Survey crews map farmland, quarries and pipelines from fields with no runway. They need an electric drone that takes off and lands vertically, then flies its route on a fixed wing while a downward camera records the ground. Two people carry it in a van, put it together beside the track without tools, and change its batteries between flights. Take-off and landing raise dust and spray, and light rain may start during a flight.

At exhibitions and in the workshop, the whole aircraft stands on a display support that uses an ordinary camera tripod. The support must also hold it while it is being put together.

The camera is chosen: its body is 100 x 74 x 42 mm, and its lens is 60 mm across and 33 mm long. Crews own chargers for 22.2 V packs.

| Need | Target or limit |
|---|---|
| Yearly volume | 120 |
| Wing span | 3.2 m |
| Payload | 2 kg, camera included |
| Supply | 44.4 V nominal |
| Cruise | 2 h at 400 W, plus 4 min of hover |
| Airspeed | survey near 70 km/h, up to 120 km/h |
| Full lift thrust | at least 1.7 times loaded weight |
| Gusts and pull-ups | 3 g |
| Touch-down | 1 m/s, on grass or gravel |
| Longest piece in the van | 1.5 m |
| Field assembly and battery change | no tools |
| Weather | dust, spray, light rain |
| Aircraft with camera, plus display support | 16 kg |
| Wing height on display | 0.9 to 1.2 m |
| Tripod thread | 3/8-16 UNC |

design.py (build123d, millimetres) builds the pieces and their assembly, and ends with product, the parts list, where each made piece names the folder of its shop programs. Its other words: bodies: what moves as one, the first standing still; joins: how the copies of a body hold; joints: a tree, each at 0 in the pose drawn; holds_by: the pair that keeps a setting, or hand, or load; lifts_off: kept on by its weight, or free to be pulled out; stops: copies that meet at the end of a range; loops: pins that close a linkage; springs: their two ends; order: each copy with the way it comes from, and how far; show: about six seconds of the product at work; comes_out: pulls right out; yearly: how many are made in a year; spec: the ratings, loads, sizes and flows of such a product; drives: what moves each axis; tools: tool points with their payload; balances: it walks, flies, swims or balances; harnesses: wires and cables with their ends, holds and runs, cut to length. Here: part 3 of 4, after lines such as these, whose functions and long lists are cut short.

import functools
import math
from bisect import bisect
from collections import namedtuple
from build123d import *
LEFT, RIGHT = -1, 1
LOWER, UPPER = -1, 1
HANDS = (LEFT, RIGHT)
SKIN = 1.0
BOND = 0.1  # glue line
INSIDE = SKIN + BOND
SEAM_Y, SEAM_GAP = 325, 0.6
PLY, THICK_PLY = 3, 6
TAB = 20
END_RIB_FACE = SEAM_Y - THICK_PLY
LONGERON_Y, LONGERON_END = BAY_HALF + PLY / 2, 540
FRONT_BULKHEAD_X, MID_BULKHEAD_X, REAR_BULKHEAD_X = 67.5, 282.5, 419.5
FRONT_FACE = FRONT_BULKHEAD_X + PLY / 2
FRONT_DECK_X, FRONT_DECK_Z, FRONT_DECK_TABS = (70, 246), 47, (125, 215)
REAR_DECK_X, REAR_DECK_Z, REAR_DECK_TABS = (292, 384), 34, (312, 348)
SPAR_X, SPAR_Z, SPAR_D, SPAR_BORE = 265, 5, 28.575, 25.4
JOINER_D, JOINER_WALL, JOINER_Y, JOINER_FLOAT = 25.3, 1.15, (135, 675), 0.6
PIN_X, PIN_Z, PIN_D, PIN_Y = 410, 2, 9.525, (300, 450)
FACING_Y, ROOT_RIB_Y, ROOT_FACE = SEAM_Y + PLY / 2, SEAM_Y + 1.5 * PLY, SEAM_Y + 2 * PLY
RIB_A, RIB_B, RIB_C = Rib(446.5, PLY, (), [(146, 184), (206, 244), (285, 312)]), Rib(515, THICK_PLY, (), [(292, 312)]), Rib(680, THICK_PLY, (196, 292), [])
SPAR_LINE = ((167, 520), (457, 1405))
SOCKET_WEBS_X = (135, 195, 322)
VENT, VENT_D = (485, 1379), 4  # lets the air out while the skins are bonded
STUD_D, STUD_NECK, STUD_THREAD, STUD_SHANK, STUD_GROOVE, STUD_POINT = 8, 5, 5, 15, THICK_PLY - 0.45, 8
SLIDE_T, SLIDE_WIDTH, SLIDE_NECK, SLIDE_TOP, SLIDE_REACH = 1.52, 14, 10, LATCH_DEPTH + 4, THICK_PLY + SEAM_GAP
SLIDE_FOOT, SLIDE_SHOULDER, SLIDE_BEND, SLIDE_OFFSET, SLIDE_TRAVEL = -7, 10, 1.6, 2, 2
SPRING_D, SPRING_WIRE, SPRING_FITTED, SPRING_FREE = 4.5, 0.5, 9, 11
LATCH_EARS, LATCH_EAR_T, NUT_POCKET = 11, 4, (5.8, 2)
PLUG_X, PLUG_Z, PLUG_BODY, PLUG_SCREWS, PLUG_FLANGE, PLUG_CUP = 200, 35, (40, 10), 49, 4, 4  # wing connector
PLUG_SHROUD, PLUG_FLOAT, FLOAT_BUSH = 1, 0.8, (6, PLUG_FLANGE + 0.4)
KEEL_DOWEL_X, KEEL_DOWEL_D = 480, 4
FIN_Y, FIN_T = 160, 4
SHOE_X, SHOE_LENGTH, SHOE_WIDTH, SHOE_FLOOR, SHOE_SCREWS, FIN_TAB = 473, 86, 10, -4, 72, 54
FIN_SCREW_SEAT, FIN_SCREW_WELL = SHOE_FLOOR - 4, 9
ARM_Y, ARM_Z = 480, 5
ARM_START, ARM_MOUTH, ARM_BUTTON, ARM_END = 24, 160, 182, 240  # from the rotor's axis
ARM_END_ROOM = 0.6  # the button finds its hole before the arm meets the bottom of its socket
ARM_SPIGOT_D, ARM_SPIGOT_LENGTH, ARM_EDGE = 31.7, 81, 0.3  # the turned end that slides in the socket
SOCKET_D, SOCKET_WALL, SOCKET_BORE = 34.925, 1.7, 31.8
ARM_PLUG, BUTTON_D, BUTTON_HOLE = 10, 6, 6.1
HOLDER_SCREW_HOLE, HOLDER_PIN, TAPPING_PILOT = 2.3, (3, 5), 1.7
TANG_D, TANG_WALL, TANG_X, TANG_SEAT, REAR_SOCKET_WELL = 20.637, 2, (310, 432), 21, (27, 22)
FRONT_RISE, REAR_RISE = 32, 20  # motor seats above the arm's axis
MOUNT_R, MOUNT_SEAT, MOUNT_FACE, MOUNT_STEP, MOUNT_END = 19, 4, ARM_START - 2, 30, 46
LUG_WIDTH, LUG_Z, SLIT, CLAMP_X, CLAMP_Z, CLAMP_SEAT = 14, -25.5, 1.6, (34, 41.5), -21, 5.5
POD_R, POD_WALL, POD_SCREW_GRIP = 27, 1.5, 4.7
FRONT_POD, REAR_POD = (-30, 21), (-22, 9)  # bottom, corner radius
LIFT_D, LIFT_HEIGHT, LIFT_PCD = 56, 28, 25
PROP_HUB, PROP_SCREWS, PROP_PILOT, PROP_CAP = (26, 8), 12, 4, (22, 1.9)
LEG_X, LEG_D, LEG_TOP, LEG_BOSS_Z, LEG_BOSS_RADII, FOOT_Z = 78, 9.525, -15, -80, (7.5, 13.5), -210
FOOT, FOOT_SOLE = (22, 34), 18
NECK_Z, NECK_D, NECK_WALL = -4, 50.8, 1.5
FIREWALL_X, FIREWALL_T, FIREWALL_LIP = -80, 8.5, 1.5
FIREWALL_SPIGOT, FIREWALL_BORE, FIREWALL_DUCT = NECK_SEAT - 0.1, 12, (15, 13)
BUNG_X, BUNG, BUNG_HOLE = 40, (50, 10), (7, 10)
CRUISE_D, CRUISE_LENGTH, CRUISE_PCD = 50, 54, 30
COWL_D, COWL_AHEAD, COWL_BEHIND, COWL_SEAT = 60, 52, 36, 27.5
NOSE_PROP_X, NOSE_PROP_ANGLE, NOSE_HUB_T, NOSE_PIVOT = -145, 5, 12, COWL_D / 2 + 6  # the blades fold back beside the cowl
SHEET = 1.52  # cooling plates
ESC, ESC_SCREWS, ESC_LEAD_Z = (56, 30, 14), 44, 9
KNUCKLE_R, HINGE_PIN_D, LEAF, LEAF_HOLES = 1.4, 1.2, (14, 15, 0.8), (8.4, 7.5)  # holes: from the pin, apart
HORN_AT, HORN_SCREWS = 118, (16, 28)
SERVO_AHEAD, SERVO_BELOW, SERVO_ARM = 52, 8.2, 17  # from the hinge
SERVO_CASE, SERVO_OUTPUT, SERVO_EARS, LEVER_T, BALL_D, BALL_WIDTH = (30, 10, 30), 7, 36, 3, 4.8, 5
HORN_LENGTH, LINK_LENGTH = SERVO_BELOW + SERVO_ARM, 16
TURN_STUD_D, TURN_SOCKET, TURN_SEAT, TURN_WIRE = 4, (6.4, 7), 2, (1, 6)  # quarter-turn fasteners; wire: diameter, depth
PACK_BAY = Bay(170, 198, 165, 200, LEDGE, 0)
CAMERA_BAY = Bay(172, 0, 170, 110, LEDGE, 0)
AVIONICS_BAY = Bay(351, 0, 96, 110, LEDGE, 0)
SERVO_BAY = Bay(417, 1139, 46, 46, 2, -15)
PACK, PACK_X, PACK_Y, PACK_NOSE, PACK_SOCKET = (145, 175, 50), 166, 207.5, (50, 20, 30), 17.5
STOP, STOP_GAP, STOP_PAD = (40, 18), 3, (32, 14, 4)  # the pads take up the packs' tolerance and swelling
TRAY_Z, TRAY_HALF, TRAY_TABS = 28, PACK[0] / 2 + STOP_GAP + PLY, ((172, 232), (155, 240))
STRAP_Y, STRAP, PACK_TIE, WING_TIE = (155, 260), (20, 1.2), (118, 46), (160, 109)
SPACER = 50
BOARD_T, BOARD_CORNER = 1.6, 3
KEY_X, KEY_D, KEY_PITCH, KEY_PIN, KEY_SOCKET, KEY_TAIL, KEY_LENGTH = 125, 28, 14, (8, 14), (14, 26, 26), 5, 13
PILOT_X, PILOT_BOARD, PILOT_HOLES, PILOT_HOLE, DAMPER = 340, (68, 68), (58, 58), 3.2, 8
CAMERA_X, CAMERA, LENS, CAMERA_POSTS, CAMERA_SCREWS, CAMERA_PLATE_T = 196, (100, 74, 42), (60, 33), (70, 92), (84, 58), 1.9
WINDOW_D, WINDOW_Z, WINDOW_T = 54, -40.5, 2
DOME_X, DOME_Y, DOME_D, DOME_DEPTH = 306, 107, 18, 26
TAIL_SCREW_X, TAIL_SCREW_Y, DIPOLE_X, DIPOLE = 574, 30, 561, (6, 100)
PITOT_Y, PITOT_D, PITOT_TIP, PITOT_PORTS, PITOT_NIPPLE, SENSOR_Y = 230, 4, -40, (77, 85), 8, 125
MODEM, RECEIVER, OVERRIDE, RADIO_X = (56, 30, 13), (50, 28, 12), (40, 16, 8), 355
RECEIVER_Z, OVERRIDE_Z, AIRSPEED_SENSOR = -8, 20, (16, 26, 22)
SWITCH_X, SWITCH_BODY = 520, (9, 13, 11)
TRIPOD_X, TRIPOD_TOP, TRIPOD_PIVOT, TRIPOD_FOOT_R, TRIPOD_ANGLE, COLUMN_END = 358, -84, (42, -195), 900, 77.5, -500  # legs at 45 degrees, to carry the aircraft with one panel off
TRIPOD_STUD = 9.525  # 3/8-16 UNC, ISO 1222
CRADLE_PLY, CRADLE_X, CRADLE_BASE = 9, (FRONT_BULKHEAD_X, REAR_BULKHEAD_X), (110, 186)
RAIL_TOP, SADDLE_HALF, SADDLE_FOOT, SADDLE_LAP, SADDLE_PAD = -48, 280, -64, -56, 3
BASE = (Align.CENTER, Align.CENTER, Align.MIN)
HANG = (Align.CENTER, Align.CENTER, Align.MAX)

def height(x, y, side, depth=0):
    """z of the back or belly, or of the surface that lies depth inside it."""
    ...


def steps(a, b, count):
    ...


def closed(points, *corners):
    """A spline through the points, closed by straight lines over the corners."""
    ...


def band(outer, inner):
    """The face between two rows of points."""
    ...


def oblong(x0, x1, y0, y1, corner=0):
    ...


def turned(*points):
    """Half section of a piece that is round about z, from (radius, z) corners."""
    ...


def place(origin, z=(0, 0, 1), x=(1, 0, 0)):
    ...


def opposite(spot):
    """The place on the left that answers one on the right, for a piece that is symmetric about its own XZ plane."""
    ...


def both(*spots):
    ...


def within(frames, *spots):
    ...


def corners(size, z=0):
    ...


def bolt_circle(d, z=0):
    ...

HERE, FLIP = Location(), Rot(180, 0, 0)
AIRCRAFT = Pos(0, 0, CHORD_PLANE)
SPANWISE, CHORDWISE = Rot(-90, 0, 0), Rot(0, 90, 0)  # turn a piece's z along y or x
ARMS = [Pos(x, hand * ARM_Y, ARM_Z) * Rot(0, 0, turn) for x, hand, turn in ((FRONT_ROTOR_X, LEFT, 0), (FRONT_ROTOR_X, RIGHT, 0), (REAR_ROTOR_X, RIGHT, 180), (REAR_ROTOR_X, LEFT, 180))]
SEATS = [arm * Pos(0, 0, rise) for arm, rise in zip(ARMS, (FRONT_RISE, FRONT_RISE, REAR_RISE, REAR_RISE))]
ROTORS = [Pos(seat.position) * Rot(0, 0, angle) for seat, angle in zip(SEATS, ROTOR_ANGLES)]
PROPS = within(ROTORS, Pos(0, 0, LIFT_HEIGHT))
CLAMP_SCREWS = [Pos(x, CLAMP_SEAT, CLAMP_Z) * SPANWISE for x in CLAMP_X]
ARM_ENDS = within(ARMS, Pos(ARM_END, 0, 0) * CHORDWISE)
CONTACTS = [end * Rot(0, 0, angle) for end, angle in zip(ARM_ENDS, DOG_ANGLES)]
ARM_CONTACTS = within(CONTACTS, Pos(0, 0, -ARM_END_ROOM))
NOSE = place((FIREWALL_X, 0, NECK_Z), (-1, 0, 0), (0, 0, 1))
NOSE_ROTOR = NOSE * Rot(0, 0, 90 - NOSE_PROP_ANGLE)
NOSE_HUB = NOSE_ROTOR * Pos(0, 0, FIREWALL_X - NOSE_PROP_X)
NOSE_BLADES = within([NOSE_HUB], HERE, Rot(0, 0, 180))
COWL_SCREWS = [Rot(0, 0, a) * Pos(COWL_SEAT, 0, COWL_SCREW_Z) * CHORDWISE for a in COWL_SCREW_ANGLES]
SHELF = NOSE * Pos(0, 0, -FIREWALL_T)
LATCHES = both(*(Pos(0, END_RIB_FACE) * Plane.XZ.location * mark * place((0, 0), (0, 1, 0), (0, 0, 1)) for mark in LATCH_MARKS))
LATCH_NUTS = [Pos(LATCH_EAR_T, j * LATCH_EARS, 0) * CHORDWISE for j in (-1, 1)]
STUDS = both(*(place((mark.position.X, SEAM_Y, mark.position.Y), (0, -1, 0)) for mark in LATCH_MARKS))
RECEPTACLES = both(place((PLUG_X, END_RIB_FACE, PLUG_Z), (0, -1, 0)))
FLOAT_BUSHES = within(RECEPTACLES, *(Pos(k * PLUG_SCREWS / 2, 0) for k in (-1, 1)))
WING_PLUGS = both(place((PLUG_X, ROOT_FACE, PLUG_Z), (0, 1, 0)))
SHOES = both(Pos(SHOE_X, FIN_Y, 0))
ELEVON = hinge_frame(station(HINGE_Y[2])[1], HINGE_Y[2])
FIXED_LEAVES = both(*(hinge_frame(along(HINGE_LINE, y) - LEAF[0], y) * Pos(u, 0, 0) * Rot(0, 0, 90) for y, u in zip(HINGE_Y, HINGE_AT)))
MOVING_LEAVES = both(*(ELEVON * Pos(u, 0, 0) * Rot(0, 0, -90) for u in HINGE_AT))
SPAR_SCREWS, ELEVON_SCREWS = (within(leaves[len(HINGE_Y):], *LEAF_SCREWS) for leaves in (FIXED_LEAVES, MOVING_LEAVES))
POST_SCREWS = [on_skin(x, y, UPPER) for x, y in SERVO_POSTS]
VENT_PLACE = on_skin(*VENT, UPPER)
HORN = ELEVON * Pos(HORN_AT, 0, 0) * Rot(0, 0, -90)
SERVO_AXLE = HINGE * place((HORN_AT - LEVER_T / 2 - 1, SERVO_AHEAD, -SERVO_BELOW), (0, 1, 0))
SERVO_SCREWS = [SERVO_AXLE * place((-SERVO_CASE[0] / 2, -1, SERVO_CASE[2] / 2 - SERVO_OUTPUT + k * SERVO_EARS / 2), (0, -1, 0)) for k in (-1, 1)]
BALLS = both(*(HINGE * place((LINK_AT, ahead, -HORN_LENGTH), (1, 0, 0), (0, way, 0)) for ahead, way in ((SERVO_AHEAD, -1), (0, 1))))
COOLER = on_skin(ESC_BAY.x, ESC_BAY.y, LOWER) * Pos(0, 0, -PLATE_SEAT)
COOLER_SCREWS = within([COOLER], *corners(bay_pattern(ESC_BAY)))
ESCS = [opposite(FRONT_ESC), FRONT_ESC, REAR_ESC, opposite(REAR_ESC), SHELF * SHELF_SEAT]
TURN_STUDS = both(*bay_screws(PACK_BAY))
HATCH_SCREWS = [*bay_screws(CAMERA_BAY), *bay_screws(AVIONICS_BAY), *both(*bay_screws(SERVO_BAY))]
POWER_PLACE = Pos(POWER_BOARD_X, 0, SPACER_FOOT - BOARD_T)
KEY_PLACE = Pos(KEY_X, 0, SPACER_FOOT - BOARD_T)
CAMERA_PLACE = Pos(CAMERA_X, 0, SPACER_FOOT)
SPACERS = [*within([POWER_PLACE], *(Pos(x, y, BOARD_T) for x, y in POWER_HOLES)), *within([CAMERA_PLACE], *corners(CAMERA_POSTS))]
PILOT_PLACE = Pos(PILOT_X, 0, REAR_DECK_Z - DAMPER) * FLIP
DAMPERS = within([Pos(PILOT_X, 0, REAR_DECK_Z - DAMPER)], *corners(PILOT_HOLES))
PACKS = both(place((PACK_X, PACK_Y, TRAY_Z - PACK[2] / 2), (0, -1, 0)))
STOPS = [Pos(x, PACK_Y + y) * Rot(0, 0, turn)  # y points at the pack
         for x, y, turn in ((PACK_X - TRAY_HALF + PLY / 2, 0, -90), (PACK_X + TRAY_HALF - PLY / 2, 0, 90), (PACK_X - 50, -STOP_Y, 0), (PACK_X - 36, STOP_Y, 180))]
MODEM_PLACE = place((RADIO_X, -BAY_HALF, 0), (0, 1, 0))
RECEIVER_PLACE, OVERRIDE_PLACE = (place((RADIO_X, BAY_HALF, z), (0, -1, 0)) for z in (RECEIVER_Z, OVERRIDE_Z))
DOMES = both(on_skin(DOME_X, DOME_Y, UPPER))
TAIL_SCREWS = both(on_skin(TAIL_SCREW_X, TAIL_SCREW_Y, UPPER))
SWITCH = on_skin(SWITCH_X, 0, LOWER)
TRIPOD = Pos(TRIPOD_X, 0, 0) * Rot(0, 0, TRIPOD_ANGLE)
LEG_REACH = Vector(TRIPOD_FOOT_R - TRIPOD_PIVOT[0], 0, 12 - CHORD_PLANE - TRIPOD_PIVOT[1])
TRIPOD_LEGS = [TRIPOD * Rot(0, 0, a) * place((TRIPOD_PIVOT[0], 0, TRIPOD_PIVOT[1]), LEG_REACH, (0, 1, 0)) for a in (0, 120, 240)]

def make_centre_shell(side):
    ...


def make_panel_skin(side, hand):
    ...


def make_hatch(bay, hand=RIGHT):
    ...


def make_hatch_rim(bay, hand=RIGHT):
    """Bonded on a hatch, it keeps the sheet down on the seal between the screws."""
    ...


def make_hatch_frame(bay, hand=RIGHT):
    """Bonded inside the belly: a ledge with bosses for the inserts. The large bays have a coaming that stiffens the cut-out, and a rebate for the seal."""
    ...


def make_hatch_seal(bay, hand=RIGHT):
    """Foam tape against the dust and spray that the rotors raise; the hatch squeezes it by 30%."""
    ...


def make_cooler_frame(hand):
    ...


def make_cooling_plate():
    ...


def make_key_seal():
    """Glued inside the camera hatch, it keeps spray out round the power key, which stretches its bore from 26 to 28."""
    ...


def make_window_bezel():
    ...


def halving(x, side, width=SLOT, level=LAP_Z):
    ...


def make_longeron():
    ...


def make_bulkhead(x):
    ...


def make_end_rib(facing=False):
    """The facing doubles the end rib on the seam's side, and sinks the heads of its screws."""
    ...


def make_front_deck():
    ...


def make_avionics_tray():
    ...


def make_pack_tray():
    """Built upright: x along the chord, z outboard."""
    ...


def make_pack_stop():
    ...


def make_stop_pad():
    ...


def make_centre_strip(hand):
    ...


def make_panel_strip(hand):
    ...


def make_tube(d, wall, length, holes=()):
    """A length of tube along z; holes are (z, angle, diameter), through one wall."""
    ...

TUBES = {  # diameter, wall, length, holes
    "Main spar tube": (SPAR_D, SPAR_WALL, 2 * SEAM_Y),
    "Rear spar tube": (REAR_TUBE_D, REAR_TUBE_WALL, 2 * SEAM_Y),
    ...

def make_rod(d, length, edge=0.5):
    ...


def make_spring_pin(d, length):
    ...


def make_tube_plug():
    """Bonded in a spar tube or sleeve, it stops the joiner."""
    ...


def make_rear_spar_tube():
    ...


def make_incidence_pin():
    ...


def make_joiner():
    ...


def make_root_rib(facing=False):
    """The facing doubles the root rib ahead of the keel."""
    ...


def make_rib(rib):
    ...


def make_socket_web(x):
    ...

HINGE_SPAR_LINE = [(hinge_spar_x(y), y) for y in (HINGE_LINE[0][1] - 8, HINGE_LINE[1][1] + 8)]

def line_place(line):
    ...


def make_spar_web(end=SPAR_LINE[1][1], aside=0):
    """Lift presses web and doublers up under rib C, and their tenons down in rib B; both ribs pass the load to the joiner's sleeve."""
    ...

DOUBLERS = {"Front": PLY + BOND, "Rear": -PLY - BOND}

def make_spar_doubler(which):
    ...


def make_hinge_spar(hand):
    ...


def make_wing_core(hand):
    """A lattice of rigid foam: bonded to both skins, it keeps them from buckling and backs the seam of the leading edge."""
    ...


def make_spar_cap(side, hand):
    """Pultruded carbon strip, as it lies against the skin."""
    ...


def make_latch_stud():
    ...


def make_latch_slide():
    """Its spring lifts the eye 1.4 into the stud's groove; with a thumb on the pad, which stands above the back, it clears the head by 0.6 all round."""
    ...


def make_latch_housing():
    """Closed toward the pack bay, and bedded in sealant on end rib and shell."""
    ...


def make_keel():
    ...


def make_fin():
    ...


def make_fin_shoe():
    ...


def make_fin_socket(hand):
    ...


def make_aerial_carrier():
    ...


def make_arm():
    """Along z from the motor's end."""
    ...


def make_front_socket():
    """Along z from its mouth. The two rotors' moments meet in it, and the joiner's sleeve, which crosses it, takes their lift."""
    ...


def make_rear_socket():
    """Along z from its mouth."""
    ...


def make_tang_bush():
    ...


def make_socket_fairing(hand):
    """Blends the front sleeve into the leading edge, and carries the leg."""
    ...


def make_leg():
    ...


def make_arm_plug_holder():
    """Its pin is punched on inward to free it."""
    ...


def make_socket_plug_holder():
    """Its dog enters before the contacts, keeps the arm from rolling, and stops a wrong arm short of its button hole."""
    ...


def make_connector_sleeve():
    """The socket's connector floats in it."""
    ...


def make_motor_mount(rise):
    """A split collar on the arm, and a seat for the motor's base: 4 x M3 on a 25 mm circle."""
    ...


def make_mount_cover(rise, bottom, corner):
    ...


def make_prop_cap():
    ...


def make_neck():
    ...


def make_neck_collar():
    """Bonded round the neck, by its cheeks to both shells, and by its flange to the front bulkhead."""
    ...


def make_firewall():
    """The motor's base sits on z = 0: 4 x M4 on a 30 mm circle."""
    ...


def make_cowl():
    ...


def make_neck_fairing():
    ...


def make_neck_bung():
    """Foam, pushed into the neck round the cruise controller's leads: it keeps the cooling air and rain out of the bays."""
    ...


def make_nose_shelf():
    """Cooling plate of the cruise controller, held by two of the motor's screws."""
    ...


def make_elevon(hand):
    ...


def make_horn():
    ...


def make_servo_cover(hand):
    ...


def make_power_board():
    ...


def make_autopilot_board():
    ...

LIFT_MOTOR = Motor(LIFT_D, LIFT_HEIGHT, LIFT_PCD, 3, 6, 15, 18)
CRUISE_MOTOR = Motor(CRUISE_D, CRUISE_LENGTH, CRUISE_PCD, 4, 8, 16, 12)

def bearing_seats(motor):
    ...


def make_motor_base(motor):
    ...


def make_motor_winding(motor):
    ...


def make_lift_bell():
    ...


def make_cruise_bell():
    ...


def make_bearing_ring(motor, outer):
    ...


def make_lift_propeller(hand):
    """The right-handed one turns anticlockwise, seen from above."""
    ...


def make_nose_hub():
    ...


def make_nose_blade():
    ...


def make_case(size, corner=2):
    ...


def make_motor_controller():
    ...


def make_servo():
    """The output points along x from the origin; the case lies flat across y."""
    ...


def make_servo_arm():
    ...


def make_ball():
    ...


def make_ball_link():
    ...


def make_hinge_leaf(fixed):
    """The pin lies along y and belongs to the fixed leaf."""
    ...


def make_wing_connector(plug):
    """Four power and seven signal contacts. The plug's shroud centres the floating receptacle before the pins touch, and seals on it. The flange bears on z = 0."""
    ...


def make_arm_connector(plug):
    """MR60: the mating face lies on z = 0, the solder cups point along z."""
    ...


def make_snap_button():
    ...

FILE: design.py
def make_foot():
    """A landing at 1 m/s squeezes its sole by about 8."""
    r, top = FOOT[0] / 2, FOOT[1]
    with BuildPart() as foot:
        revolve(turned((0, 0), (r, 0), (r, FOOT_SOLE), (r - 3, top), (LEG_D / 2, top), (LEG_D / 2, FOOT_SOLE), (0, FOOT_SOLE)), Axis.Z)
        fillet(foot.edges().filter_by(GeomType.CIRCLE).group_by(Axis.Z)[0], 6)
    return foot.part


def make_turn_stud():
    """A quarter turn of its wing hooks the slotted shank over the socket's spring wire."""
    r, (wire, depth) = TURN_STUD_D / 2, TURN_WIRE
    with BuildPart() as stud:
        revolve(turned((0, -depth - 2), (r, -depth - 2), (r, 0), (4, 0), (4, 1.5), (0, 1.5)), Axis.Z)
        extrude(Plane.XZ * oblong(-7, 7, 1, 7, 2.5), 0.8, both=True)
        with BuildSketch(Plane.XY.offset(-depth)):
            with PolarLocations(0, 2):
                Rectangle(r + 1, r + 1, align=(Align.MIN, Align.MIN))
            Rectangle(2 * r + 2, wire + 0.1)
        extrude(amount=wire / 2 + 0.01, both=True, mode=Mode.SUBTRACT)
        with Locations((0, 0, wire / 2 + 0.01 - depth)):
            Box(wire + 0.1, 2 * r + 2, 4, align=HANG, mode=Mode.SUBTRACT)
    return stud.part


def make_turn_socket():
    with BuildPart() as socket:
        Cylinder(TURN_SOCKET[0] / 2, TURN_SOCKET[1], align=HANG)
        Hole(TURN_STUD_D / 2 + 0.15)
        with Locations(Pos(0, 0, TURN_SEAT - TURN_WIRE[1]) * CHORDWISE):
            Cylinder(TURN_WIRE[0] / 2, TURN_STUD_D + 1)
    return socket.part


def make_key_socket():
    """It hangs under the power board by its two solder tails."""
    with BuildPart() as socket:
        Box(*KEY_SOCKET, align=HANG)
        fillet(socket.edges().filter_by(Axis.Z), 4)
        with GridLocations(0, KEY_PITCH, 1, 2):
            Cylinder(KEY_TAIL / 2, BOARD_T + 1.5, align=BASE)
            with Locations((0, 0, -KEY_SOCKET[2])):
                Hole(KEY_PIN[0] / 2, KEY_PIN[1] + 1)
    return socket.part


def make_power_key():
    """A loop that joins the two packs; pulled out, it leaves the whole aircraft dead."""
    with BuildPart() as key:
        Cylinder(KEY_D / 2, KEY_LENGTH, align=HANG)
        extrude(Plane.XZ * oblong(-12, 12, -KEY_LENGTH - 16, -4, 6), 3, both=True)
        with Locations(Pos(0, 0, -KEY_LENGTH - 8) * SPANWISE):
            Hole(4)
        with GridLocations(0, KEY_PITCH, 1, 2):
            Cylinder(KEY_PIN[0] / 2, KEY_PIN[1], align=BASE)
    return key.part


def make_vent_plug():
    with BuildPart() as plug:
        revolve(turned((0, -SKIN), (VENT_D / 2, -SKIN), (VENT_D / 2, 0), (3.5, 0), (3, 0.8), (0, 1)), Axis.Z)
    return plug.part


def make_pack():
    """x along the chord, z inboard; the nose holds the protection board and the AS150 socket."""
    with BuildPart() as pack:
        Box(PACK[0], PACK[2], PACK[1])
        fillet(pack.edges(), 4)
        with Locations((PACK_SOCKET + PACK_NOSE[0] / 2, 0, PACK[1] / 2)):
            Box(PACK_NOSE[0], PACK_NOSE[2], PACK_NOSE[1], align=BASE)
    return pack.part


def make_strap():
    width, thick = STRAP
    with BuildPart() as strap:
        with BuildSketch(Plane.XZ) as loop:
            Polygon((-PACK[0] / 2, -PACK[2]), (PACK[0] / 2, -PACK[2]), (TRAY_HALF, 0), (TRAY_HALF, THICK_PLY), (-TRAY_HALF, THICK_PLY), (-TRAY_HALF, 0), align=None)
            held = loop.face()
            offset(amount=thick)
            add(held, mode=Mode.SUBTRACT)
        extrude(amount=width / 2, both=True)
    return strap.part


def make_camera():
    with BuildPart() as camera:
        add(make_case(CAMERA, 5))
        revolve(turned((0, 0), (LENS[0] / 2, 0), (LENS[0] / 2, 1 - LENS[1]), (LENS[0] / 2 - 1, -LENS[1]), (22, -LENS[1]), (14, 4 - LENS[1]), (0, 2 - LENS[1])), Axis.Z)
        with Locations(*corners(CAMERA_SCREWS)):
            Hole(1.5, 6)
    return camera.part


def make_camera_plate():
    with BuildPart() as plate:
        with BuildSketch():
            RectangleRounded(CAMERA[0] - 2, CAMERA_POSTS[1] + 14, 12)
            Circle(LENS[0] / 2 + 1, mode=Mode.SUBTRACT)
            with Locations(*corners(CAMERA_POSTS)):
                Circle(2.25, mode=Mode.SUBTRACT)
            with Locations(*corners(CAMERA_SCREWS)):
                Circle(1.7, mode=Mode.SUBTRACT)
        extrude(amount=CAMERA_PLATE_T)
    return plate.part


def make_dome_aerial():
    r = DOME_D / 2
    with BuildPart() as aerial:
        revolve(turned((0, -DOME_DEPTH), (r, -DOME_DEPTH), (r, -3), (r + 3, -3), (r + 3, -INSIDE), (r, -INSIDE), (r, 7), (0, 7)), Axis.Z)
        fillet(aerial.edges().filter_by(GeomType.CIRCLE).group_by(Axis.Z)[-1], 6.5)
    return aerial.part


def make_pitot():
    """Along z from its tip; the total and static ports point along -y."""
    r, seat, end = PITOT_D / 2, FRONT_FACE - PITOT_TIP, PITOT_PORTS[1] + 4 - PITOT_TIP
    with BuildPart() as pitot:
        revolve(turned((0, 8), (0.6, 8), (0.6, 0), (1, 0), (r, 4), (r, seat), (4, seat), (4, end), (0, end)), Axis.Z)
        with Locations(*(Pos(0, 0, x - PITOT_TIP) * SPANWISE for x in PITOT_PORTS)):
            Cylinder(1.4, PITOT_NIPPLE, align=HANG)
    return pitot.part


def make_switch():
    """Locking toggle; the panel's inner face lies at z = -SKIN."""
    with BuildPart() as switch:
        with Locations((0, 0, -SKIN - 0.02)):
            Box(*SWITCH_BODY, align=HANG)
        revolve(turned((0, -2), (3, -2), (3, 6), (1.4, 6), (1.4, 9), (2.4, 9), (2.4, 15), (1.6, 16), (0, 16)), Axis.Z)
    return switch.part


# ================================================================ standard parts
def make_socket_screw(d, length, button=False):
    """ISO 7380 button head or ISO 4762 cap head."""
    head, high, key = ({3: (5.7, 1.65, 2), 4: (7.6, 2.2, 2.5)} if button else {2: (3.8, 2, 1.5), 3: (5.5, 3, 2.5), 4: (7, 4, 3)})[d]
    with BuildPart() as screw:
        Cylinder(head / 2, high, align=BASE)
        fillet(screw.edges().group_by(Axis.Z)[-1], 0.85 * high if button else 0.1 * d)
        Cylinder(d / 2, length, align=HANG)
        with BuildSketch(Plane.XY.offset(high)):
            RegularPolygon(key / 2, 6, major_radius=False)
        extrude(amount=-0.6 * high, mode=Mode.SUBTRACT)
    return screw.part


def make_tapping_screw(d, length):
    head, high = {2.2: (4.2, 1.8), 2.9: (5.5, 2.4)}[d]
    with BuildPart() as screw:
        revolve(turned((0, -length), (0.38 * d, -length), (d / 2, 0.12 * d - length), (d / 2, 0), (head / 2, 0), (head / 2, 0.58 * high), (head / 3, high), (0, high)), Axis.Z)
        with Locations((0, 0, high)), PolarLocations(0, 2, angular_range=180):
            Box(head / 2, 0.2 * d, high, mode=Mode.SUBTRACT)
    return screw.part


def make_insert(d, length):
    with BuildPart() as insert:
        Cylinder(d / 2 + 0.5, length, align=HANG)
        Hole(d / 2)
    return insert.part


def make_threaded_rod(d, length):
    with BuildPart() as rod:
        Cylinder(d / 2, length, align=HANG)
    return rod.part


def make_nut(d, flats, high, collar=0):
    with BuildPart() as nut:
        with BuildSketch():
            RegularPolygon(flats / 2, 6, major_radius=False)
        extrude(amount=high)
        if collar:
            with Locations((0, 0, high)):
                Cone(0.47 * flats, 0.4 * flats, collar, align=BASE)
        Hole(d / 2)
    return nut.part


# ================================================================ display stand
def make_tripod_column():
    z = TRIPOD_PIVOT[1]
    with BuildPart() as column:
        revolve(turned((0, COLUMN_END), (17, COLUMN_END), (17, COLUMN_END + 14), (14, COLUMN_END + 14), (14, z - 34), (26, z - 34), (26, z + 22), (22, z + 24), (22, z + 50), (14, z + 52),
                       (14, TRIPOD_TOP - 18), (32, TRIPOD_TOP - 8), (32, TRIPOD_TOP), (TRIPOD_STUD / 2, TRIPOD_TOP), (TRIPOD_STUD / 2, TRIPOD_TOP + 20), (0, TRIPOD_TOP + 20)), Axis.Z)
        for angle in (0, 120, 240):
            with BuildSketch(*(Plane.XZ.rotated((0, 0, angle)).offset(k * 19) for k in (-1, 1))):
                add(oblong(12, TRIPOD_PIVOT[0] + 16, z - 18, z + 16, 12))
            extrude(amount=3, both=True)
    return column.part


def make_tripod_leg():
    end = LEG_REACH.length
    with BuildPart() as leg:
        revolve(turned((0, -6), (12, -6), (16, -2), (16, 50), (14, 52), (14, 320), (18, 326), (18, 372), (11.5, 380), (11.5, 500), (15.5, 506), (15.5, 545), (13, 549), (13, 572), (9, 578),
                       (9, end - 30), (11, end - 28), (11, end), (0, end)), Axis.Z)
        with Locations((0, 0, end)):
            Sphere(12)
    return leg.part


def make_cradle_base():
    with BuildPart() as base:
        with BuildSketch():
            RectangleRounded(*CRADLE_BASE, 10)
            Circle(5, mode=Mode.SUBTRACT)
            with GridLocations(0, 2 * LONGERON_Y, 1, 2):
                Rectangle(4 * TAB + 0.2, CRADLE_PLY + 0.2, mode=Mode.SUBTRACT)
        extrude(amount=CRADLE_PLY)
    return base.part

def make_cradle_rail():
    x0, x1, floor = CRADLE_X[0] - 18, CRADLE_X[1] + 18, TRIPOD_TOP + CRADLE_PLY
    with BuildPart() as rail:
        with BuildSketch(Plane.XZ):
            Polygon((x0, RAIL_TOP), (x0, SADDLE_FOOT - 2), (TRIPOD_X - 80, floor), (x1, floor), (x1, RAIL_TOP), align=None)
            add(oblong(TRIPOD_X - 2 * TAB, TRIPOD_X + 2 * TAB, TRIPOD_TOP, floor))
            add([halving(x, UPPER, CRADLE_PLY + 0.2, SADDLE_LAP) for x in CRADLE_X], mode=Mode.SUBTRACT)
        extrude(amount=CRADLE_PLY / 2, both=True)
    return rail.part


def belly_line(x, drop):
    return [(y, height(x, y, LOWER) - drop) for y in steps(SADDLE_HALF, -SADDLE_HALF, 12)]


def make_saddle(x):
    top = belly_line(x, SADDLE_PAD)
    end, knee = top[0][1] - 10, LONGERON_Y + 20
    with BuildPart() as saddle:
        with BuildSketch(Plane.XZ):
            add(Face(closed(top, (-SADDLE_HALF, end), (-knee, SADDLE_FOOT), (knee, SADDLE_FOOT), (SADDLE_HALF, end))))
            add([halving(hand * LONGERON_Y, LOWER, CRADLE_PLY + 0.2, SADDLE_LAP) for hand in HANDS], mode=Mode.SUBTRACT)
        extrude(amount=CRADLE_PLY / 2, both=True)
    return saddle.part


def make_saddle_pad(x):
    with BuildPart() as pad:
        loft([band([Vector(y, -u, z) for y, z in belly_line(x + u, 0)], [Vector(y, -u, z) for y, z in belly_line(x, SADDLE_PAD)]) for u in (-CRADLE_PLY / 2, CRADLE_PLY / 2)])
    return pad.part


# ================================================================ assembly
FASTENERS = {  # each goes in along its own z; machine screws without a lock nut take threadlocker, or a nylon patch in hatches and covers
    "Turn socket": within(TURN_STUDS, Pos(0, 0, -TURN_SEAT)),
    "Stud retainer": within(TURN_STUDS, Pos(0, 0, -SKIN) * FLIP),
    "Hatch screw": HATCH_SCREWS,
    "Hatch insert": within(HATCH_SCREWS, Pos(0, 0, -SKIN - BOND / 2)),
    "Cooler screw": both(*within(COOLER_SCREWS, Pos(0, 0, SHEET))),
    "Cooler insert": both(*COOLER_SCREWS),
    "Controller screw": within(ESCS, *(Pos(k * ESC_SCREWS / 2, 0, -SHEET) * FLIP for k in (-1, 1))),
    "Latch screw": within(LATCHES, *within(LATCH_NUTS, Pos(0, 0, -LATCH_EAR_T - PLY) * FLIP)),
    "Latch nut": within(LATCHES, *LATCH_NUTS),
    "Stud washer": within(STUDS, FLIP * Pos(0, 0, 2 * PLY)),
    "Stud nut": within(STUDS, FLIP * Pos(0, 0, 2 * PLY + 1)),
    "Receptacle screw": within(FLOAT_BUSHES, Pos(0, 0, -PLY) * FLIP),
    "Receptacle washer": within(FLOAT_BUSHES, Pos(0, 0, FLOAT_BUSH[1])),
    "Receptacle nut": within(FLOAT_BUSHES, Pos(0, 0, FLOAT_BUSH[1] + 0.5)),
    "Plug screw": within(WING_PLUGS, *(Pos(k * PLUG_SCREWS / 2, 0, -PLY) * FLIP for k in (-1, 1))),
    "Fin insert": within(SHOES, *(Pos(k * SHOE_SCREWS / 2, 0, SHOE_FLOOR) * FLIP for k in (-1, 1))),
    "Fin screw": within(SHOES, *(Pos(k * SHOE_SCREWS / 2, 0, FIN_SCREW_SEAT) * FLIP for k in (-1, 1))),
    "Carrier screw": TAIL_SCREWS,
    "Lift motor screw": within(SEATS, *(spot * FLIP for spot in bolt_circle(LIFT_PCD, -MOUNT_SEAT))),
    "Clamp screw": within(ARMS, *CLAMP_SCREWS),
    "Holder screw": within(ARM_ENDS, Pos(SOCKET_D / 2, 0, ARM_PLUG / 2) * CHORDWISE),
    "Holder pin": within(ARM_ENDS, Pos(ARM_SPIGOT_D / 2 - HOLDER_PIN[1] - 0.1, 0, -ARM_END_ROOM - ARM_PLUG / 2) * CHORDWISE),
    "Cover screw": within(SEATS, Pos(0, 0, -MOUNT_SEAT - POD_SCREW_GRIP) * FLIP),
    "Propeller screw": within(PROPS, *(Pos(k * PROP_SCREWS / 2, 0, PROP_HUB[1] + PROP_CAP[1]) for k in (-1, 1))),
    "Cruise motor screw": [SHELF * spot * Pos(0, 0, -SHEET * (k < 2)) * FLIP for k, spot in enumerate(bolt_circle(CRUISE_PCD))],
    "Cowl screw": within([NOSE], *COWL_SCREWS),
    "Blade screw": within(NOSE_BLADES, Pos(NOSE_PIVOT, 7, 0) * SPANWISE),
    "Blade nut": within(NOSE_BLADES, Pos(NOSE_PIVOT, -7, 0) * SPANWISE * FLIP),
    "Hub washer": [NOSE_HUB * Pos(0, 0, NOSE_HUB_T / 2)],
    "Hub nut": [NOSE_HUB * Pos(0, 0, NOSE_HUB_T / 2 + 1.6)],
    "Servo screw": both(*SERVO_SCREWS),
    "Post screw": both(*POST_SCREWS),
    "Fixed leaf screw": both(*SPAR_SCREWS),
    "Moving leaf screw": both(*ELEVON_SCREWS),
    "Vent plug": both(VENT_PLACE),
    "Horn screw": both(*(HORN * Pos(v, 0, -KNUCKLE_R) for v in HORN_SCREWS)),
    "Link screw": within(BALLS, Pos(0, 0, BALL_WIDTH / 2)),
    "Link nut": within(BALLS, Pos(0, 0, -BALL_WIDTH / 2 - LEVER_T) * FLIP),
    "Pushrod nut": within(BALLS, Pos(LINK_LENGTH, 0, 0) * CHORDWISE),
    "Deck screw": within(SPACERS, Pos(0, 0, SPACER + PLY)),
    "Spacer screw": [*within(SPACERS[:4], Pos(0, 0, -BOARD_T) * FLIP), *within(SPACERS[4:], Pos(0, 0, -CAMERA_PLATE_T) * FLIP)],
    "Camera screw": within([CAMERA_PLACE], *(spot * FLIP for spot in corners(CAMERA_SCREWS, -CAMERA_PLATE_T))),
    "Damper screw": within(DAMPERS, Pos(0, 0, DAMPER + PLY)),
    "Autopilot screw": within(DAMPERS, Pos(0, 0, -BOARD_T) * FLIP),
}


def copies(piece, spots):
    return [AIRCRAFT * spot * piece for spot in spots]


def crosswise(x, y=0, z=0):
    return place((x, y, z), x=(0, 1, 0))


def on_arms(x, arms=ARMS):
    return within(arms, Pos(x, 0, 0) * CHORDWISE)


if __name__ == "__main__":
    tube = {name: make_tube(*sizes) for name, sizes in TUBES.items()}
    m3x6, m3x8, m3x12, m4x10 = (make_socket_screw(d, length, button=True) for d, length in ((3, 6), (3, 8), (3, 12), (4, 10)))
    m3_lock_nut, m3_insert, short_tapping = make_nut(3, 5.5, 2.4, 1.6), make_insert(3, 4), make_tapping_screw(2.2, 6.5)
    assembly = Compound(children=[
        AIRCRAFT * TRIPOD * make_tripod_column(),  # Tripod column-1
        *copies(make_tripod_leg(), TRIPOD_LEGS),  # Tripod leg
        AIRCRAFT * Pos(TRIPOD_X, 0, TRIPOD_TOP) * make_cradle_base(),  # Cradle base-1
        AIRCRAFT * Pos(TRIPOD_X, 0, TRIPOD_TOP + CRADLE_PLY) * make_tube(30, 9.75, 2.5),  # Cradle washer-1
        AIRCRAFT * Pos(TRIPOD_X, 0, TRIPOD_TOP + CRADLE_PLY + 2.5) * make_nut(TRIPOD_STUD, 14.3, 8.3),  # Cradle nut-1
        *copies(make_cradle_rail(), both(Pos(0, LONGERON_Y))),  # Cradle rail
        AIRCRAFT * crosswise(CRADLE_X[0]) * make_saddle(CRADLE_X[0]),  # Front saddle-1
        AIRCRAFT * crosswise(CRADLE_X[1]) * make_saddle(CRADLE_X[1]),  # Rear saddle-1
        AIRCRAFT * crosswise(CRADLE_X[0]) * make_saddle_pad(CRADLE_X[0]),  # Front saddle pad-1
        AIRCRAFT * crosswise(CRADLE_X[1]) * make_saddle_pad(CRADLE_X[1]),  # Rear saddle pad-1

        AIRCRAFT * make_centre_shell(UPPER),  # Upper shell-1
        AIRCRAFT * make_centre_shell(LOWER),  # Lower shell-1
        *copies(make_longeron(), both(Pos(0, LONGERON_Y))),  # Longeron
        AIRCRAFT * crosswise(FRONT_BULKHEAD_X) * make_bulkhead(FRONT_BULKHEAD_X),  # Front bulkhead-1
        AIRCRAFT * crosswise(MID_BULKHEAD_X) * make_bulkhead(MID_BULKHEAD_X),  # Middle bulkhead-1
        AIRCRAFT * crosswise(REAR_BULKHEAD_X) * make_bulkhead(REAR_BULKHEAD_X),  # Rear bulkhead-1
        *copies(make_end_rib(), both(Pos(0, END_RIB_FACE + PLY / 2))),  # End rib
        *copies(make_end_rib(facing=True), both(Pos(0, SEAM_Y - PLY / 2))),  # End facing
        AIRCRAFT * Pos(0, 0, FRONT_DECK_Z) * make_front_deck(),  # Front deck-1
        AIRCRAFT * Pos(0, 0, REAR_DECK_Z) * make_avionics_tray(),  # Avionics tray-1
        *copies(make_pack_tray(), both(place((0, 0, TRAY_Z + THICK_PLY / 2), (0, 1, 0)))),  # Pack tray
        *copies(make_pack_stop(), both(*within(STOPS, Pos(0, 0, TRAY_Z)))),  # Pack stop
        *copies(make_stop_pad(), both(*within(STOPS, Pos(0, PLY / 2, TRAY_Z - STOP[1] / 2 - 1) * SPANWISE))),  # Stop pad
        AIRCRAFT * make_centre_strip(LEFT),  # Left centre strip-1
        AIRCRAFT * make_centre_strip(RIGHT),  # Right centre strip-1
        AIRCRAFT * Pos(SPAR_X, -SEAM_Y, SPAR_Z) * SPANWISE * tube["Main spar tube"],  # Main spar tube-1
        AIRCRAFT * Pos(PIN_X, -SEAM_Y, PIN_Z) * SPANWISE * make_rear_spar_tube(),  # Rear spar tube-1
        *copies(make_tube_plug(), both(*(place((SPAR_X, y, SPAR_Z), (0, way, 0)) for y, way in zip(JOINER_Y, (-1, 1))))),  # Tube plug
        AIRCRAFT * make_hatch(PACK_BAY, LEFT),  # Left pack hatch-1
        AIRCRAFT * make_hatch(PACK_BAY, RIGHT),  # Right pack hatch-1
        AIRCRAFT * make_hatch(CAMERA_BAY),  # Camera hatch-1
        AIRCRAFT * make_hatch(AVIONICS_BAY),  # Avionics hatch-1
        AIRCRAFT * make_hatch_rim(PACK_BAY, LEFT),  # Left pack rim-1
        AIRCRAFT * make_hatch_rim(PACK_BAY, RIGHT),  # Right pack rim-1
        AIRCRAFT * make_hatch_rim(CAMERA_BAY),  # Camera rim-1
        AIRCRAFT * make_hatch_rim(AVIONICS_BAY),  # Avionics rim-1
        AIRCRAFT * make_hatch_frame(PACK_BAY, LEFT),  # Left pack frame-1
        AIRCRAFT * make_hatch_frame(PACK_BAY, RIGHT),  # Right pack frame-1
        AIRCRAFT * make_hatch_frame(CAMERA_BAY),  # Camera frame-1
        AIRCRAFT * make_hatch_frame(AVIONICS_BAY),  # Avionics frame-1
        AIRCRAFT * make_hatch_seal(PACK_BAY, LEFT),  # Left pack seal-1
        AIRCRAFT * make_hatch_seal(PACK_BAY, RIGHT),  # Right pack seal-1
        AIRCRAFT * make_hatch_seal(CAMERA_BAY),  # Camera seal-1
        AIRCRAFT * make_hatch_seal(AVIONICS_BAY),  # Avionics seal-1
        AIRCRAFT * make_window_bezel(),  # Window bezel-1
        AIRCRAFT * Pos(CAMERA_X, 0, WINDOW_Z) * make_rod(WINDOW_D + 8, WINDOW_T, 0.2),  # Camera window-1
        AIRCRAFT * make_key_seal(),  # Key seal-1

        *copies(make_latch_slide(), LATCHES),  # Latch slide
        *copies(make_latch_housing(), LATCHES),  # Latch housing
        *copies(make_tube(SPRING_D, SPRING_WIRE, SPRING_FITTED), within(LATCHES, Pos(SLIDE_T / 2, 0, SLIDE_FOOT - SPRING_FITTED))),  # Latch spring
        *copies(make_latch_stud(), STUDS),  # Latch stud
        *copies(make_wing_connector(False), RECEPTACLES),  # Wing receptacle
        *copies(make_tube(FLOAT_BUSH[0], (FLOAT_BUSH[0] - 3) / 2, FLOAT_BUSH[1]), FLOAT_BUSHES),  # Float bush
        *copies(make_wing_connector(True), WING_PLUGS),  # Wing plug
        *copies(make_keel(), both(Pos(0, FACING_Y))),  # Keel
        *copies(make_rod(KEEL_DOWEL_D, 12), both(place((KEEL_DOWEL_X, ROOT_FACE, 0), (0, -1, 0)))),  # Keel dowel
        *copies(make_fin(), both(Pos(0, FIN_Y))),  # Fin
        *copies(make_fin_shoe(), SHOES),  # Fin shoe
        AIRCRAFT * make_fin_socket(LEFT),  # Left fin socket-1
        AIRCRAFT * make_fin_socket(RIGHT),  # Right fin socket-1

        AIRCRAFT * make_panel_skin(UPPER, LEFT),  # Left upper skin-1
        AIRCRAFT * make_panel_skin(LOWER, LEFT),  # Left lower skin-1
        AIRCRAFT * make_panel_skin(UPPER, RIGHT),  # Right upper skin-1
        AIRCRAFT * make_panel_skin(LOWER, RIGHT),  # Right lower skin-1
        *copies(make_root_rib(), both(Pos(0, ROOT_RIB_Y))),  # Root rib
        *copies(make_root_rib(facing=True), both(Pos(0, FACING_Y))),  # Root facing
        *copies(make_rib(RIB_A), both(Pos(0, RIB_A.y))),  # Rib A
        *copies(make_rib(RIB_B), both(Pos(0, RIB_B.y))),  # Rib B
        *copies(make_rib(RIB_C), both(Pos(0, RIB_C.y))),  # Rib C
        *copies(make_socket_web(SOCKET_WEBS_X[0]), both(crosswise(SOCKET_WEBS_X[0], ARM_Y))),  # Socket web A
        *copies(make_socket_web(SOCKET_WEBS_X[1]), both(crosswise(SOCKET_WEBS_X[1], ARM_Y))),  # Socket web B
        *copies(make_socket_web(SOCKET_WEBS_X[2]), both(crosswise(SOCKET_WEBS_X[2], ARM_Y))),  # Socket web C
        *copies(make_spar_web(), both(line_place(SPAR_LINE))),  # Spar web
        *copies(make_spar_doubler("Front"), both(line_place(SPAR_LINE) * Pos(0, DOUBLERS["Front"]))),  # Front doubler
        *copies(make_spar_doubler("Rear"), both(line_place(SPAR_LINE) * Pos(0, DOUBLERS["Rear"]))),  # Rear doubler
        AIRCRAFT * opposite(line_place(HINGE_SPAR_LINE)) * make_hinge_spar(LEFT),  # Left hinge spar-1
        AIRCRAFT * line_place(HINGE_SPAR_LINE) * make_hinge_spar(RIGHT),  # Right hinge spar-1
        AIRCRAFT * make_wing_core(LEFT),  # Left wing core-1
        AIRCRAFT * make_wing_core(RIGHT),  # Right wing core-1
        AIRCRAFT * make_panel_strip(LEFT),  # Left panel strip-1
        AIRCRAFT * make_panel_strip(RIGHT),  # Right panel strip-1
        AIRCRAFT * make_spar_cap(UPPER, LEFT),  # Left upper cap-1
        AIRCRAFT * make_spar_cap(LOWER, LEFT),  # Left lower cap-1
        AIRCRAFT * make_spar_cap(UPPER, RIGHT),  # Right upper cap-1
        AIRCRAFT * make_spar_cap(LOWER, RIGHT),  # Right lower cap-1
        *copies(tube["Joiner sleeve"], both(Pos(SPAR_X, SEAM_Y, SPAR_Z) * SPANWISE)),  # Joiner sleeve
        *copies(make_joiner(), both(Pos(SPAR_X, JOINER_Y[0] + JOINER_FLOAT, SPAR_Z) * SPANWISE)),  # Joiner
        *copies(make_incidence_pin(), both(Pos(PIN_X, PIN_Y[0], PIN_Z) * SPANWISE)),  # Incidence pin
        AIRCRAFT * make_cooler_frame(LEFT),  # Left cooler frame-1
        AIRCRAFT * make_cooler_frame(RIGHT),  # Right cooler frame-1
        *copies(make_cooling_plate(), both(COOLER)),  # Cooling plate
        *copies(make_motor_controller(), ESCS),  # Motor controller

        AIRCRAFT * opposite(ELEVON) * make_elevon(LEFT),  # Left elevon-1
        AIRCRAFT * ELEVON * make_elevon(RIGHT),  # Right elevon-1
        *copies(make_hinge_leaf(True), FIXED_LEAVES),  # Hinge fixed leaf
        *copies(make_hinge_leaf(False), MOVING_LEAVES),  # Hinge moving leaf
        *copies(make_horn(), both(HORN)),  # Horn
        AIRCRAFT * make_hatch_frame(SERVO_BAY, LEFT),  # Left servo frame-1
        AIRCRAFT * make_hatch_frame(SERVO_BAY, RIGHT),  # Right servo frame-1
        AIRCRAFT * make_servo_cover(LEFT),  # Left servo cover-1
        AIRCRAFT * make_servo_cover(RIGHT),  # Right servo cover-1
        *copies(make_servo(), both(SERVO_AXLE)),  # Servo
        *copies(make_servo_arm(), both(SERVO_AXLE * Rot(90, 0, 0))),  # Servo arm
        *copies(make_ball(), BALLS),  # Link ball
        *copies(make_ball_link(), BALLS),  # Link socket
        *copies(make_threaded_rod(2.5, SERVO_AHEAD - LINK_LENGTH), within(BALLS[::2], Pos(LINK_LENGTH / 2, 0, 0) * CHORDWISE * FLIP)),  # Pushrod

        *copies(make_front_socket(), on_arms(ARM_MOUTH, ARMS[:2])),  # Front socket
        *copies(make_rear_socket(), on_arms(ARM_MOUTH, ARMS[:1:-1])),  # Rear socket
        *copies(tube["Socket tang"], both(Pos(TANG_X[0], ARM_Y, ARM_Z) * CHORDWISE)),  # Socket tang
        *copies(make_tang_bush(), both(Pos(TANG_X[0], ARM_Y, ARM_Z) * CHORDWISE)),  # Tang bush
        AIRCRAFT * make_socket_fairing(LEFT),  # Left socket fairing-1
        AIRCRAFT * make_socket_fairing(RIGHT),  # Right socket fairing-1
        *copies(make_leg(), both(Pos(LEG_X, ARM_Y, FOOT_Z + FOOT_SOLE))),  # Leg
        *copies(make_foot(), both(Pos(LEG_X, ARM_Y, FOOT_Z))),  # Foot
        *copies(make_socket_plug_holder(), CONTACTS),  # Socket plug holder
        *copies(make_connector_sleeve(), CONTACTS),  # Connector sleeve
        *copies(make_arm_connector(True), CONTACTS),  # Socket connector
        *copies(make_arm(), on_arms(ARM_START)),  # Arm
        *copies(make_arm_plug_holder(), within(ARM_CONTACTS, FLIP)),  # Arm plug holder
        *copies(make_arm_connector(False), within(ARM_CONTACTS, FLIP)),  # Arm connector
        *copies(make_snap_button(), within(ARMS, Pos(ARM_BUTTON, 0, 0))),  # Snap button
        *copies(make_motor_mount(FRONT_RISE), ARMS[:2]),  # Front motor mount
        *copies(make_motor_mount(REAR_RISE), ARMS[2:]),  # Rear motor mount
        *copies(make_mount_cover(FRONT_RISE, *FRONT_POD), ARMS[:2]),  # Front mount cover
        *copies(make_mount_cover(REAR_RISE, *REAR_POD), ARMS[2:]),  # Rear mount cover
        *copies(make_motor_base(LIFT_MOTOR), SEATS),  # Lift motor base
        *copies(make_motor_winding(LIFT_MOTOR), SEATS),  # Lift motor stator
        *copies(make_bearing_ring(LIFT_MOTOR, True), within(SEATS, *bearing_seats(LIFT_MOTOR))),  # Lift bearing outer ring
        *copies(make_bearing_ring(LIFT_MOTOR, False), within(SEATS, *bearing_seats(LIFT_MOTOR))),  # Lift bearing inner ring
        *copies(make_lift_bell(), ROTORS),  # Lift motor bell
        *copies(make_lift_propeller(LEFT), PROPS[::2]),  # Clockwise propeller
        *copies(make_lift_propeller(RIGHT), PROPS[1::2]),  # Anticlockwise propeller
        *copies(make_prop_cap(), within(PROPS, Pos(0, 0, PROP_HUB[1]))),  # Propeller cap

        AIRCRAFT * NOSE * Pos(0, 0, -FIREWALL_LIP) * FLIP * make_neck(),  # Neck-1
        AIRCRAFT * make_neck_fairing(),  # Neck fairing-1
        AIRCRAFT * make_neck_collar(),  # Neck collar-1
        AIRCRAFT * Pos(BUNG_X, 0, NECK_Z) * CHORDWISE * make_neck_bung(),  # Neck bung-1
        AIRCRAFT * NOSE * make_firewall(),  # Firewall-1
        AIRCRAFT * NOSE * make_cowl(),  # Cowl-1
        AIRCRAFT * SHELF * make_nose_shelf(),  # Nose shelf-1
        AIRCRAFT * NOSE * make_motor_base(CRUISE_MOTOR),  # Cruise motor base-1
        AIRCRAFT * NOSE * make_motor_winding(CRUISE_MOTOR),  # Cruise motor stator-1
        *copies(make_bearing_ring(CRUISE_MOTOR, True), within([NOSE], *bearing_seats(CRUISE_MOTOR))),  # Cruise bearing outer ring
        *copies(make_bearing_ring(CRUISE_MOTOR, False), within([NOSE], *bearing_seats(CRUISE_MOTOR))),  # Cruise bearing inner ring
        AIRCRAFT * NOSE_ROTOR * make_cruise_bell(),  # Cruise motor bell-1
        AIRCRAFT * NOSE_HUB * make_nose_hub(),  # Nose hub-1
        *copies(make_nose_blade(), NOSE_BLADES),  # Nose blade

        *copies(make_pack(), PACKS),  # Battery pack
        *copies(make_strap(), both(*(Pos(PACK_X, y, TRAY_Z) for y in STRAP_Y))),  # Pack strap
        *copies(make_nut(4, 7, SPACER), SPACERS),  # Spacer
        AIRCRAFT * POWER_PLACE * make_power_board(),  # Power board-1
        AIRCRAFT * KEY_PLACE * make_key_socket(),  # Key socket-1
        AIRCRAFT * KEY_PLACE * Pos(0, 0, -KEY_SOCKET[2]) * make_power_key(),  # Power key-1
        AIRCRAFT * PILOT_PLACE * make_autopilot_board(),  # Autopilot board-1
        *copies(make_tube(DAMPER, (DAMPER - 3) / 2, DAMPER), DAMPERS),  # Damper
        AIRCRAFT * CAMERA_PLACE * make_camera(),  # Camera-1
        AIRCRAFT * CAMERA_PLACE * Pos(0, 0, -CAMERA_PLATE_T) * make_camera_plate(),  # Camera plate-1
        AIRCRAFT * MODEM_PLACE * make_case(MODEM),  # Telemetry modem-1
        AIRCRAFT * RECEIVER_PLACE * make_case(RECEIVER),  # Satellite receiver-1
        AIRCRAFT * OVERRIDE_PLACE * make_case(OVERRIDE),  # Override receiver-1
        *copies(make_dome_aerial(), DOMES),  # Satellite aerial
        AIRCRAFT * make_aerial_carrier(),  # Aerial carrier-1
        AIRCRAFT * Pos(DIPOLE_X, -DIPOLE[1] / 2, 0) * SPANWISE * make_rod(*DIPOLE),  # Telemetry aerial-1
        AIRCRAFT * Pos(PITOT_TIP, PITOT_Y, 0) * CHORDWISE * make_pitot(),  # Pitot-1
        AIRCRAFT * Pos(FRONT_FACE, SENSOR_Y, 0) * CHORDWISE * make_case(AIRSPEED_SENSOR),  # Airspeed sensor-1
        AIRCRAFT * SWITCH * make_switch(),  # Arming switch-1
        AIRCRAFT * SWITCH * make_nut(6, 10, 3),  # Switch nut-1

        *copies(make_turn_stud(), TURN_STUDS),  # Turn stud
        *copies(make_tube(6, (6 - TURN_STUD_D) / 2, 0.6), FASTENERS["Stud retainer"]),  # Stud retainer
        *copies(make_turn_socket(), FASTENERS["Turn socket"]),  # Turn socket
        *copies(m3x6, FASTENERS["Hatch screw"]),  # Hatch screw
        *copies(m3_insert, FASTENERS["Hatch insert"]),  # Hatch insert
        *copies(m3x6, FASTENERS["Cooler screw"]),  # Cooler screw
        *copies(m3_insert, FASTENERS["Cooler insert"]),  # Cooler insert
        *copies(m3x6, FASTENERS["Controller screw"]),  # Controller screw

        *copies(m3x12, FASTENERS["Latch screw"]),  # Latch screw
        *copies(m3_lock_nut, FASTENERS["Latch nut"]),  # Latch nut
        *copies(make_tube(10, 2.35, 1), FASTENERS["Stud washer"]),  # Stud washer
        *copies(make_nut(5, 8, 4.7, 1.5), FASTENERS["Stud nut"]),  # Stud nut
        *copies(make_socket_screw(3, 16, button=True), FASTENERS["Receptacle screw"]),  # Receptacle screw
        *copies(make_tube(7, 1.9, 0.5), FASTENERS["Receptacle washer"]),  # Receptacle washer
        *copies(m3_lock_nut, FASTENERS["Receptacle nut"]),  # Receptacle nut
        *copies(m3x8, FASTENERS["Plug screw"]),  # Plug screw
        *copies(make_insert(4, 6), FASTENERS["Fin insert"]),  # Fin insert
        *copies(m4x10, FASTENERS["Fin screw"]),  # Fin screw
        *copies(make_tapping_screw(2.9, 9.5), FASTENERS["Carrier screw"]),  # Carrier screw
        *copies(make_socket_screw(3, 8), FASTENERS["Lift motor screw"]),  # Lift motor screw
        *copies(make_socket_screw(3, 14), FASTENERS["Clamp screw"]),  # Clamp screw
        *copies(m3x8, FASTENERS["Cover screw"]),  # Cover screw
        *copies(make_socket_screw(3, 14), FASTENERS["Propeller screw"]),  # Propeller screw
        *copies(make_socket_screw(4, 14), FASTENERS["Cruise motor screw"]),  # Cruise motor screw
        *copies(m3x8, FASTENERS["Cowl screw"]),  # Cowl screw
        *copies(make_socket_screw(3, 20), FASTENERS["Blade screw"]),  # Blade screw
        *copies(m3_lock_nut, FASTENERS["Blade nut"]),  # Blade nut
        *copies(make_tube(12, 2.8, 1.6), FASTENERS["Hub washer"]),  # Hub washer
        *copies(make_nut(6, 10, 5.2, 1.8), FASTENERS["Hub nut"]),  # Hub nut
        *copies(short_tapping, FASTENERS["Servo screw"]),  # Servo screw
        *copies(short_tapping, FASTENERS["Post screw"]),  # Post screw
        *copies(short_tapping, FASTENERS["Fixed leaf screw"]),  # Fixed leaf screw
        *copies(short_tapping, FASTENERS["Moving leaf screw"]),  # Moving leaf screw
        *copies(short_tapping, FASTENERS["Holder screw"]),  # Holder screw
        *copies(make_spring_pin(*HOLDER_PIN), FASTENERS["Holder pin"]),  # Holder pin
        *copies(make_vent_plug(), FASTENERS["Vent plug"]),  # Vent plug
        *copies(make_tapping_screw(2.2, 13), FASTENERS["Horn screw"]),  # Horn screw
        *copies(make_socket_screw(2, 12), FASTENERS["Link screw"]),  # Link screw
        *copies(make_nut(2, 4, 1.6, 0.6), FASTENERS["Link nut"]),  # Link nut
        *copies(make_nut(2.5, 5, 2), FASTENERS["Pushrod nut"]),  # Pushrod nut
        *copies(m4x10, FASTENERS["Deck screw"]),  # Deck screw
        *copies(m4x10, FASTENERS["Spacer screw"]),  # Spacer screw
        *copies(m3x6, FASTENERS["Camera screw"]),  # Camera screw
        *copies(m3x6, FASTENERS["Damper screw"]),  # Damper screw
        *copies(make_socket_screw(3, 5, button=True), FASTENERS["Autopilot screw"]),  # Autopilot screw
    ])


# ================================================================ product
SIDES = ("Left", "Right")
ROTOR_NAMES = ("front left rotor", "front right rotor", "rear right rotor", "rear left rotor")
LATCH_NAMES = ("left front latch", "left rear latch", "right front latch", "right rear latch")
MOUNTS = [f"{end} motor mount-{n}" for end in ("Front", "Rear") for n in (1, 2)]
MOUNT_COVERS = [f"{end} mount cover-{n}" for end in ("Front", "Rear") for n in (1, 2)]
PROPELLERS = [f"{sense} propeller-{n}" for n in (1, 2) for sense in ("Clockwise", "Anticlockwise")]
BULKHEADS = ("Front bulkhead-1", "Middle bulkhead-1", "Rear bulkhead-1")
HATCHES = ("Left pack", "Right pack", "Camera", "Avionics")
UP, DOWN, FORE, AFT = [0, 0, 1], [0, 0, -1], [-1, 0, 0], [1, 0, 0]
GREY, BLACK, NYLON = "#8d8c89 paint", "#161616 paint", "#2a2a2a plastic"


def point(spot, x=0, y=0, z=0):
    return [round(v, 3) for v in (AIRCRAFT * spot * Pos(x, y, z)).position]


def heading(spot, x=0, y=0, z=1):
    return [round(v, 6) for v in (spot * Pos(x, y, z)).position - spot.position]


def share(name, count, n=1):
    """The names of the nth set of count copies."""
    return [f"{name}-{count * (n - 1) + k + 1}" for k in range(count)]


def made(material, finish, *names, **more):
    return {name: {"folder": name.lower().replace(" ", "_"), "material": material, "finish": finish, **more} for name in names}


def standard(size, *names):
    return {name: {"bought": size} for name in names}


def bought(what, material, finish, grams, *threads, **more):
    return {"bought": what, "material": material, "finish": finish, "grams": grams, **({"threads": list(threads)} if threads else {}), **more}


def thread(d, spot, length, male=False, pitch=None):
    pitch = pitch or {2: 0.4, 2.5: 0.45, 3: 0.5, 4: 0.7, 5: 0.8, 6: 1}[d]
    return {"male": male, "d": d, "pitch": pitch, "from": list(spot.position), "to": list((spot * Pos(0, 0, length)).position)}


def mount_threads(rise):
    return [thread(3, Pos(0, 0, rise - MOUNT_SEAT), MOUNT_SEAT), *(thread(3, spot * Pos(0, 0, -CLAMP_SEAT - SLIT / 2), -8) for spot in CLAMP_SCREWS)]


LIFT_UNIT = "brushless outrunner motor 5012, 210 KV, 12S, 8.7 kgf, with two 696 bearings"
CRUISE_UNIT = "brushless outrunner motor 4120, 250 KV, 12S, 1.5 kW, with two 688 bearings"
SERVO_UNIT = "digital wing servo 30 x 10 x 30, steel gears, 7.4 V, 1.05 N m, with arm"
LINK_UNIT, HINGE_UNIT = "ball link M2.5, ball 4.8, bore 2", "nylon pinned hinge 15 x 28"
NOSE_UNIT, TRIPOD_UNIT = "folding carbon propeller 15 x 10 with hub", "camera tripod with 1.25 m legs that lock at 45 degrees, stud 3/8-16"

PIECES = {
    **made("PC-ABS", GREY, "Upper shell", "Lower shell", *(f"{s} {half} skin" for s in SIDES for half in ("upper", "lower")), *(f"{h} hatch" for h in HATCHES)),
    **made("plywood", "plywood", "Longeron", "Front bulkhead", "Middle bulkhead", "Rear bulkhead", "End rib", "End facing", "Front deck", "Avionics tray", "Pack tray", "Pack stop", "Root rib", "Root facing",
           *(f"{kind} {c}" for kind in ("Rib", "Socket web") for c in "ABC"), "Spar web", "Front doubler", "Rear doubler", "Left hinge spar", "Right hinge spar"),
    **made("plywood", BLACK, "Fin", "Cradle base", "Cradle rail", "Front saddle", "Rear saddle"),
    **made("foam", "#e8e4d8 plastic", "Left wing core", "Right wing core"),
    **made("spruce", GREY, "Left elevon", "Right elevon"),
    **made("phenolic laminate", "#141414 plastic", "Keel", "Joiner sleeve"),
    **made("PA12", "#858482 plastic", *(f"{h} {kind}" for h in HATCHES for kind in ("frame", "rim")), *(f"{s} {kind}" for s in SIDES for kind in ("fin socket", "cooler frame", "servo frame", "centre strip", "panel strip")),
           "Aerial carrier", "Neck collar"),
    **made("PA12", NYLON, "Window bezel", "Latch housing", "Tube plug", "Tang bush", "Fin shoe", "Horn", "Socket plug holder", "Arm plug holder", "Front mount cover", "Rear mount cover", "Cowl"),
    **made("PA12", GREY, "Neck fairing", *(f"{s} {kind}" for s in SIDES for kind in ("socket fairing", "servo cover"))),
    **made("aluminium 6061-T6", "aluminium", "Main spar tube", "Rear spar tube", "Neck", "Camera plate"),
    **made("aluminium 6061-T6", GREY, "Front socket", "Rear socket"),
    **made("aluminium 6061-T6", "black anodised", "Arm", "Propeller cap"),
    **made("aluminium 6061-T6", "black anodised", "Front motor mount", threads=mount_threads(FRONT_RISE)),
    **made("aluminium 6061-T6", "black anodised", "Rear motor mount", threads=mount_threads(REAR_RISE)),
    **made("aluminium 6061-T6", "aluminium", "Firewall", threads=[thread(3, spot * Pos(0, 0, FIREWALL_SPIGOT / 2 - COWL_SEAT), -7) for spot in COWL_SCREWS]),
    **made("aluminium 7075-T6", "aluminium", "Joiner", "Incidence pin", "Socket tang", "Leg"),
    **made("aluminium 5052-H32", "aluminium", "Cooling plate", "Nose shelf"),
    **made("stainless steel 304", "blackened steel", "Latch slide"),
    **made("stainless steel 304", "stainless steel", "Latch spring"),
    **made("stainless steel 303", "stainless steel", "Latch stud", threads=[thread(STUD_THREAD, Pos(0, 0, -15), 11, male=True)]),
    **made("FR4", "green", "Power board", "Autopilot board"),
    "Lift motor base": bought(LIFT_UNIT, "aluminium", "black anodised", 28, *(thread(3, spot, 6) for spot in bolt_circle(LIFT_PCD))),
    "Lift motor stator": bought(LIFT_UNIT, "copper", "copper", 140),
    "Lift motor bell": bought(LIFT_UNIT, "steel", "#38322f paint", 79, *(thread(3, Pos(k * PROP_SCREWS / 2, 0, LIFT_HEIGHT), -5.5) for k in (-1, 1))),
